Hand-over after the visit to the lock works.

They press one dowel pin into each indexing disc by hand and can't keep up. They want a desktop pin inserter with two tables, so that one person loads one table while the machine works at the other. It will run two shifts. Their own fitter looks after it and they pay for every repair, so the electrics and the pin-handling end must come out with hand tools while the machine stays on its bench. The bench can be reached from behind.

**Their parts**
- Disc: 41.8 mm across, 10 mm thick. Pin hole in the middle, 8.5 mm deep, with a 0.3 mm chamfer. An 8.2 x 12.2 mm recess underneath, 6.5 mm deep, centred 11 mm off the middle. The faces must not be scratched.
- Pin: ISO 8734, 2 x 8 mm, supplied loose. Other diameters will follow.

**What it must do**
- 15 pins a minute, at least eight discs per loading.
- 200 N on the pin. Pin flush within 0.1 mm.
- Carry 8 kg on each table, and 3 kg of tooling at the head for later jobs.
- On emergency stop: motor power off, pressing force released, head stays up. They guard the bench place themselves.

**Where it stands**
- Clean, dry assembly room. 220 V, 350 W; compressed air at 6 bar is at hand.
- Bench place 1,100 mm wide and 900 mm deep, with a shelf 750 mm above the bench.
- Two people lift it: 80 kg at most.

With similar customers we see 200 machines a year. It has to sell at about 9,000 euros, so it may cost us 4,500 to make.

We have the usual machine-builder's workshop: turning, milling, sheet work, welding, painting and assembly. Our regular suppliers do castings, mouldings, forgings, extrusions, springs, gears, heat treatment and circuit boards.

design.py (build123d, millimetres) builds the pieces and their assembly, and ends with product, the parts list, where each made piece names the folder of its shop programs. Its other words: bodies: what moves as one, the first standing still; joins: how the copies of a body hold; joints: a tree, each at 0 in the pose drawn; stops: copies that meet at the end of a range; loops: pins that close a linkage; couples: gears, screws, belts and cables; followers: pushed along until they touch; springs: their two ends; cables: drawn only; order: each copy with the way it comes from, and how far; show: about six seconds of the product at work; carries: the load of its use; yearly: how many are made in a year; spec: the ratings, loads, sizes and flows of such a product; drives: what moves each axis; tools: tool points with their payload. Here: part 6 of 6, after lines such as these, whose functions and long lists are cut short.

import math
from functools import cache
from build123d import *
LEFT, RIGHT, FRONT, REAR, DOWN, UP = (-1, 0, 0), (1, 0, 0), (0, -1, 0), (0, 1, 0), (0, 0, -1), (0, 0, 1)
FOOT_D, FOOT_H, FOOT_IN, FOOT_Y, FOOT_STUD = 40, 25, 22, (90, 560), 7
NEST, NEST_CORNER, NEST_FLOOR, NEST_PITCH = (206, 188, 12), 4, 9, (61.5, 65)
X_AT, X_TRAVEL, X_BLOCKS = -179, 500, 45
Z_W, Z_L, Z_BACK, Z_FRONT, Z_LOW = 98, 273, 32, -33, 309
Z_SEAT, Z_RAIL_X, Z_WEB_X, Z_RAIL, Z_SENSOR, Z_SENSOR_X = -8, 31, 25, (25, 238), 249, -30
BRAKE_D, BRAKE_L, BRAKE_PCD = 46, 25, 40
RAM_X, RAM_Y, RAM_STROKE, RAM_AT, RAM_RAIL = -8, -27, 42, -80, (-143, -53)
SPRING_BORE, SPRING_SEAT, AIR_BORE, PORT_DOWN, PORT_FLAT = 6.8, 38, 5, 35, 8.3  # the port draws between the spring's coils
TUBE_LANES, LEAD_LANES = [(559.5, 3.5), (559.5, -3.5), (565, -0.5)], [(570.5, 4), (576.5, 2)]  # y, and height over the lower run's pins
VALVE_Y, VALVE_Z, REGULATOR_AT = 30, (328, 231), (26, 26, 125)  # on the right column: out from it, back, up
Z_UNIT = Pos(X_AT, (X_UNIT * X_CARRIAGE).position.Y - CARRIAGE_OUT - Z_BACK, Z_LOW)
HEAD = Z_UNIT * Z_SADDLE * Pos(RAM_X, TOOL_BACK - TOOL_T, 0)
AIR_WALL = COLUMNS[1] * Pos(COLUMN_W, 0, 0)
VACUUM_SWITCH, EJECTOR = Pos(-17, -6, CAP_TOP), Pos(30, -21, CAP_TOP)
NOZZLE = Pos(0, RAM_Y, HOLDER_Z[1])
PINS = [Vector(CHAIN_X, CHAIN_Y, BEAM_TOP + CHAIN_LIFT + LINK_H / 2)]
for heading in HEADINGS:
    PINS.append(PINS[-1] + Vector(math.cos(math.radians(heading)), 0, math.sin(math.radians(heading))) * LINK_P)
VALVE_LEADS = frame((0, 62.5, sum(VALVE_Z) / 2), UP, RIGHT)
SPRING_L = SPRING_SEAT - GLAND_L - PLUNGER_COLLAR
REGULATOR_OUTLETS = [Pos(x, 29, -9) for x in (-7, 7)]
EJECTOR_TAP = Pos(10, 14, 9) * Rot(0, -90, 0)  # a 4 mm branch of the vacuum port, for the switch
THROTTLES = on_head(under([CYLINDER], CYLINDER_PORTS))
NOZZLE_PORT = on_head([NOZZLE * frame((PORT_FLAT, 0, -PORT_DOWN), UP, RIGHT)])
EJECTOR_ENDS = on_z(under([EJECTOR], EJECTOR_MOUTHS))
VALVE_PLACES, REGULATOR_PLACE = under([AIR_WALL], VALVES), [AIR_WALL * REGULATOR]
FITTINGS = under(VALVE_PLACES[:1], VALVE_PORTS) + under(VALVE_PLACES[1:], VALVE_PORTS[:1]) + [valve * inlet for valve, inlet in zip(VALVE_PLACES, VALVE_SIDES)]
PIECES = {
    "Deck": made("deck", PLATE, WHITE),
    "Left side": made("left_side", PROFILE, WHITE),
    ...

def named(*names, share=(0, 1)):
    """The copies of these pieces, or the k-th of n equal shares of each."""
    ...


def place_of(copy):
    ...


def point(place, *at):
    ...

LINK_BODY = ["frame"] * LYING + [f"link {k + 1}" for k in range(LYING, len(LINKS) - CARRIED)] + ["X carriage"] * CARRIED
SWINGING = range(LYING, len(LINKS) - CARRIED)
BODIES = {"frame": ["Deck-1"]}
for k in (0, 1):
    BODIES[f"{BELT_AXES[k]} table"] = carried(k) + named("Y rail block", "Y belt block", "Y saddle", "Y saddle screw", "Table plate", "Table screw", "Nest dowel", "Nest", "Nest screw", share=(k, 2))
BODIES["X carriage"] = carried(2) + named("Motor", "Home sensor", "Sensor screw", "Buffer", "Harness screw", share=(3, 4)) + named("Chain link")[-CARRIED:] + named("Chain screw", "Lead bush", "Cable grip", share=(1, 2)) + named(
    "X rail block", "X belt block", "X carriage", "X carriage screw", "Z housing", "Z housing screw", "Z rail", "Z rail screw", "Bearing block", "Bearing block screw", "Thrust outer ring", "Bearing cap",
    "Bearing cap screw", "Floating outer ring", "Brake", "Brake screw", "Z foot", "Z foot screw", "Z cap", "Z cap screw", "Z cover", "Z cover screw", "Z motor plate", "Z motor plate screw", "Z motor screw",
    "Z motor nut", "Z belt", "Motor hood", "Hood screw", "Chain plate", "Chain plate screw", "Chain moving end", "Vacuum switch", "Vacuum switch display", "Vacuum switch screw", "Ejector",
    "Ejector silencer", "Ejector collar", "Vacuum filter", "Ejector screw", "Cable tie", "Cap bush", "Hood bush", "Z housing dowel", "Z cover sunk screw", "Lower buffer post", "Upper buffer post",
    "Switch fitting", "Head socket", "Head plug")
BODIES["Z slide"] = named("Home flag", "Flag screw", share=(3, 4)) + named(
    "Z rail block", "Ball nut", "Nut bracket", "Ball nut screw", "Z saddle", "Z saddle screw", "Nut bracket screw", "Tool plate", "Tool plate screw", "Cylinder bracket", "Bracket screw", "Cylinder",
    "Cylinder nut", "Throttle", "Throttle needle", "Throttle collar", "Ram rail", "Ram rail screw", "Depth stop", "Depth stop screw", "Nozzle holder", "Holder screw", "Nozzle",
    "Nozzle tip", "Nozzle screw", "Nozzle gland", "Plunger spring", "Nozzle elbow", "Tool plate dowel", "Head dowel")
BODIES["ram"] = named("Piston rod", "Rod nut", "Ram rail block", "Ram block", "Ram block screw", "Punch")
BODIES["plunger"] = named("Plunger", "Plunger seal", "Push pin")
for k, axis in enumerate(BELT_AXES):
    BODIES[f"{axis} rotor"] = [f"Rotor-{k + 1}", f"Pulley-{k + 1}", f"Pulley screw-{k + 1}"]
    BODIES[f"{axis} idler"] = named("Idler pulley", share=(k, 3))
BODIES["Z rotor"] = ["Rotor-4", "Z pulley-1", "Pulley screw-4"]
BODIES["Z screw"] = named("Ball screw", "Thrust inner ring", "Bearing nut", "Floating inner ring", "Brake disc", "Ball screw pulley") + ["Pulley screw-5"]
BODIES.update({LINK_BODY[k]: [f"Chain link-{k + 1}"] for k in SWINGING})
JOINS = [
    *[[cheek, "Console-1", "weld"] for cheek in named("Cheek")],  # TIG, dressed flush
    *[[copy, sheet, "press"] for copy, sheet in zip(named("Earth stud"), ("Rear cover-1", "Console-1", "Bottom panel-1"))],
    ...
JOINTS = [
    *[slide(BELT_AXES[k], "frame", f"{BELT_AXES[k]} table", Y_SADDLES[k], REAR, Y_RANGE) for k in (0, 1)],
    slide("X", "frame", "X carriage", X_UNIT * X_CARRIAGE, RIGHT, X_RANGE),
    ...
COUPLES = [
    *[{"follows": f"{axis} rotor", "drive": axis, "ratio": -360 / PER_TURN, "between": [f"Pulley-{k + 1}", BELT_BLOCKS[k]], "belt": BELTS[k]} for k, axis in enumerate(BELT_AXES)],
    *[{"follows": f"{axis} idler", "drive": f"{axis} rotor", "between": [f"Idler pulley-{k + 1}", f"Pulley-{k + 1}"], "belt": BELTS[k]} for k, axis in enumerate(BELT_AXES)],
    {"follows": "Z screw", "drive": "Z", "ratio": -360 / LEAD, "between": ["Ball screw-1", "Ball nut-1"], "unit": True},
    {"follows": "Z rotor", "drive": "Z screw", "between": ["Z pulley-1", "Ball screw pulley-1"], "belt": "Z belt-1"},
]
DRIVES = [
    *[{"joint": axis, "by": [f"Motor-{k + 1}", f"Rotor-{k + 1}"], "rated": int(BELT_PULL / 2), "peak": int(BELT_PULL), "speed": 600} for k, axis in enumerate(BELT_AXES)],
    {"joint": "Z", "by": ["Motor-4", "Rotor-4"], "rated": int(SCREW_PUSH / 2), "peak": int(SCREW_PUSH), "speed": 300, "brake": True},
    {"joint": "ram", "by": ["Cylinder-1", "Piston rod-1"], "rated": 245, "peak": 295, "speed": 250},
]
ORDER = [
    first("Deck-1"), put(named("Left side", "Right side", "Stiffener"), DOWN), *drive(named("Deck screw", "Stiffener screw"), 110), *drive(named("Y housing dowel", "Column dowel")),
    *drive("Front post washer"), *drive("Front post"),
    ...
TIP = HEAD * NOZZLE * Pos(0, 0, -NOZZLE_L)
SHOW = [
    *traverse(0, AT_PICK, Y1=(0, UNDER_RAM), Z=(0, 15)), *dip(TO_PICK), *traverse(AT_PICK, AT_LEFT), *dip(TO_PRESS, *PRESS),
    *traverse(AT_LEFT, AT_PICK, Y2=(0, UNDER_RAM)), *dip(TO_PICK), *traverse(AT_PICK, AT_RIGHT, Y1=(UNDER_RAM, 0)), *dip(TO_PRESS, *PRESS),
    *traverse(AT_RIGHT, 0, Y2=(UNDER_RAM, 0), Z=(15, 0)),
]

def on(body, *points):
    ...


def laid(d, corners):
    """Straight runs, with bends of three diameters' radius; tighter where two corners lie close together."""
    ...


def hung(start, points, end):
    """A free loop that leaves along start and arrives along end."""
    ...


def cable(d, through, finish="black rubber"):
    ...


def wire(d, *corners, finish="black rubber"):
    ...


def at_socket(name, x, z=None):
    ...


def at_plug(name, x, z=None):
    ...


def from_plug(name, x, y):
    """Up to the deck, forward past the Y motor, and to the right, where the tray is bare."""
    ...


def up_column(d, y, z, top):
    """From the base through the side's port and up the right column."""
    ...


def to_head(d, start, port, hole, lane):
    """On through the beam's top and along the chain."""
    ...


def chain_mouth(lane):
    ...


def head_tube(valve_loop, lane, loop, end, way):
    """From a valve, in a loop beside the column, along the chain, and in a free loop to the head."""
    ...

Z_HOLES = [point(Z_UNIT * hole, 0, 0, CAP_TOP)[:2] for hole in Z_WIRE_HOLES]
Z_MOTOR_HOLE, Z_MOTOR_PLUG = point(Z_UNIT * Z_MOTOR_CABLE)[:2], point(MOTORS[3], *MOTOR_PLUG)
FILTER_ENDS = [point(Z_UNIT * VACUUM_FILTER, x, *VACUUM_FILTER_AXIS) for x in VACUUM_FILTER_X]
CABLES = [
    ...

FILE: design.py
    *[wire(3, *from_plug("signals", 20 + 6 * k, 520), *up_column(3, y, 0.5, point(AIR_WALL * VALVE_LEADS, -1.6 * s, 0, 0)[1:]),
           point(AIR_WALL * VALVE_LEADS, -1.6 * s, 0, 13), point(VALVE_PLACES[k], -37, 11 * s, 13))
      for k, (y, s) in enumerate(((-7, -1), (-3.5, 1)))],
    # on through the chain to the head plug: the Z motor's cable, whose spare length is tied on the upper run, and eight cores for sensor, switch and brake
    cable(5, to_head(5, from_plug("motors", 30, 515), (-3, -4.5), (336.5, 569.3), LEAD_LANES[0])
          + hung(RIGHT, on("X carriage", chain_mouth(LEAD_LANES[0]), (-128, 571, 626), (-166, 573, 641), (-235, 573, 642), (-264, 580, 654), (-286, 570, 643), (-262, 560, 631), (-200, 563, 631), (-160, 558, 633),
                           (-132, 544, 622), *at_plug("head", -8)[::-1]), LEFT)),
    cable(5, to_head(5, from_plug("signals", 36, 526), (1, 4), (336.5, 574.7), LEAD_LANES[1])
          + laid(5, on("X carriage", chain_mouth(LEAD_LANES[1]), (-120, LEAD_LANES[1][0], 612), (-120, 509, 610), at_plug("head", 10)[0]))),
    # from the head socket
    cable(5, hung(LEFT, on("X carriage", at_socket("head", -14)[0], (-216, 537, 620), (-198, 543, 632), (-172, 546, 630), (*Z_MOTOR_HOLE, 612)), DOWN)
          + laid(5, on("X carriage", (*Z_MOTOR_HOLE, 606), (*Z_MOTOR_HOLE, 580), (X_AT, 580, 570), (X_AT, 580, Z_MOTOR_PLUG[2]), Z_MOTOR_PLUG))),
    *[cable(3, laid(3, on("X carriage", at_socket("head", x)[0], *way))) for x, way in (
        (10, [(Z_HOLES[0][0], 509, 609), (*Z_HOLES[0], 606), (*Z_HOLES[0], Z_LOW + Z_SENSOR + 2)]),
        (16, [(-207, 503, 609), (-207, 470, 606)]),
        (4, [(-224, 515, 609), (-224, 477, 608), (-160, 477, 608), (*Z_HOLES[1], 612), (*Z_HOLES[1], 420), *[point(Z_UNIT, x, 12, z) for x, z in ((38, 60), (38, BRAKE_L - 7), (19.5, BRAKE_L - 7))]]))],
    # air
    *[cable(6, hung(UP, on("frame", point(REGULATOR_PLACE[0] * REGULATOR_OUTLETS[1 - k], 0, 0, -6), (398 - 8 * k, 580, 200), (388, 598, FOOT_H + VALVE_Z[k] - 28), point(FITTINGS[3 + k], 0, 0, 22), point(FITTINGS[3 + k], 0, 0, 3)), FRONT), "clear")
      for k in (0, 1)],
    head_tube([point(FITTINGS[1], 0, 0, 3), (458, 540, 380), (474, 545, 420), (452, 552, 460), (395, 558, 484)], TUBE_LANES[0], [(-100, 550, 614), (-74, 495, 608), (-70, 410, 568), (-48, 370, 535), (-70, 365, 517)],
              on("Z slide", point(THROTTLES[1], 60, 0, 9), point(THROTTLES[1], 10, 0, 9)), LEFT),
    head_tube([point(FITTINGS[0], 0, 0, 3), (463, 540, 352), (491, 545, 390), (478, 552, 442), (425, 558, 473)], TUBE_LANES[1], [(-92, 548, 620), (-62, 490, 606), (-52, 400, 545), (-19, 368, 502), (-2, 365, 452), (-30, 365, 411)],
              on("Z slide", point(THROTTLES[0], 75, -12, 9), point(THROTTLES[0], 10, 0, 9)), LEFT),
    head_tube([point(FITTINGS[2], 0, 0, 3), (460, 540, 272), (498, 545, 318), (503, 552, 382), (482, 560, 450), (420, 563, 480)], TUBE_LANES[2], [(-80, 560, 624), (-28, 500, 620), (-24, 420, 606), (-58, 388, 596)],
              on("X carriage", point(EJECTOR_ENDS[1], 0, 0, 22), point(EJECTOR_ENDS[1])), REAR),
    cable(6, hung(LEFT, on("X carriage", point(EJECTOR_ENDS[0]), (-170, 433, 599), (-205, 432, 598), (-230, 455, 610), (-208, 484, 627), FILTER_ENDS[0]), RIGHT), "clear"),
    cable(4, hung(LEFT, on("X carriage", point(Z_UNIT * EJECTOR * EJECTOR_TAP, 0, 0, -9), point(place_of("Switch fitting-1"), 0, 0, 3)), LEFT), "clear"),
    cable(6, hung(RIGHT, on("X carriage", FILTER_ENDS[1], (-80, 470, 628), (-50, 425, 607), (-10, 410, 575), (9, 408, 525), (-6, 406, 466))
                  + on("Z slide", (-53, 402, 406), (-121, 396, 352), (-156, 391, 315), point(NOZZLE_PORT[0], 6, 0, 9)), DOWN), "clear"),
]

product = {
    "name": "Two-table desktop pin inserter",
    "yearly": 200,
    "pieces": PIECES,
    "bodies": BODIES,
    "joins": JOINS,
    "joints": JOINTS,
    "loops": [{"between": [LINK_BODY[SWINGING[-1]], "X carriage"], "at": point(Pos(PINS[SWINGING[-1] + 1])), "axis": list(REAR)}],
    "stops": [{"joint": "ram", "at": RAM_STROKE, "between": ["Ram block-1", "Depth stop-1"]}, {"joint": "plunger", "at": 0, "between": ["Plunger-1", "Nozzle gland-1"]}],
    "couples": COUPLES,
    "followers": [{"joint": "plunger", "between": ["Plunger-1", "Punch-1"], "toward": -1}],
    "springs": [{"copy": "Plunger spring-1", "from": ["Z slide", point(HEAD * NOZZLE, 0, 0, -SPRING_SEAT)], "to": ["plunger", point(HEAD * NOZZLE, 0, 0, SPRING_L - SPRING_SEAT)]}],
    "drives": DRIVES,
    "tools": [{"on": "Nozzle tip-1", "at": point(TIP), "payload_kg": 3}, *[{"on": nest, "at": point(place_of(nest), 0, 0, NEST[2]), "payload_kg": 8} for nest in named("Nest")]],
    "carries": [{"on": [nest], "newtons": 80} for nest in named("Nest")],
    "cables": CABLES,
    "order": ORDER,
    "show": SHOW,
    "spec": {"grams": 66000, "volts": 220, "watts": 350,
             "loads": [{"joint": "ram", "newtons": 295}, *[{"on": nest, "newtons": 295, "way": list(DOWN), "at": point(place_of(nest), *NEST_PITCH, NEST_FLOOR)} for nest in named("Nest")]],
             "flows": [{"of": "air", "bar": 0.9, "in": point(TIP, 0, 0, 2), "out": point(NOZZLE_PORT[0], 10, 0, 9), "bore": 1.5}]},
}
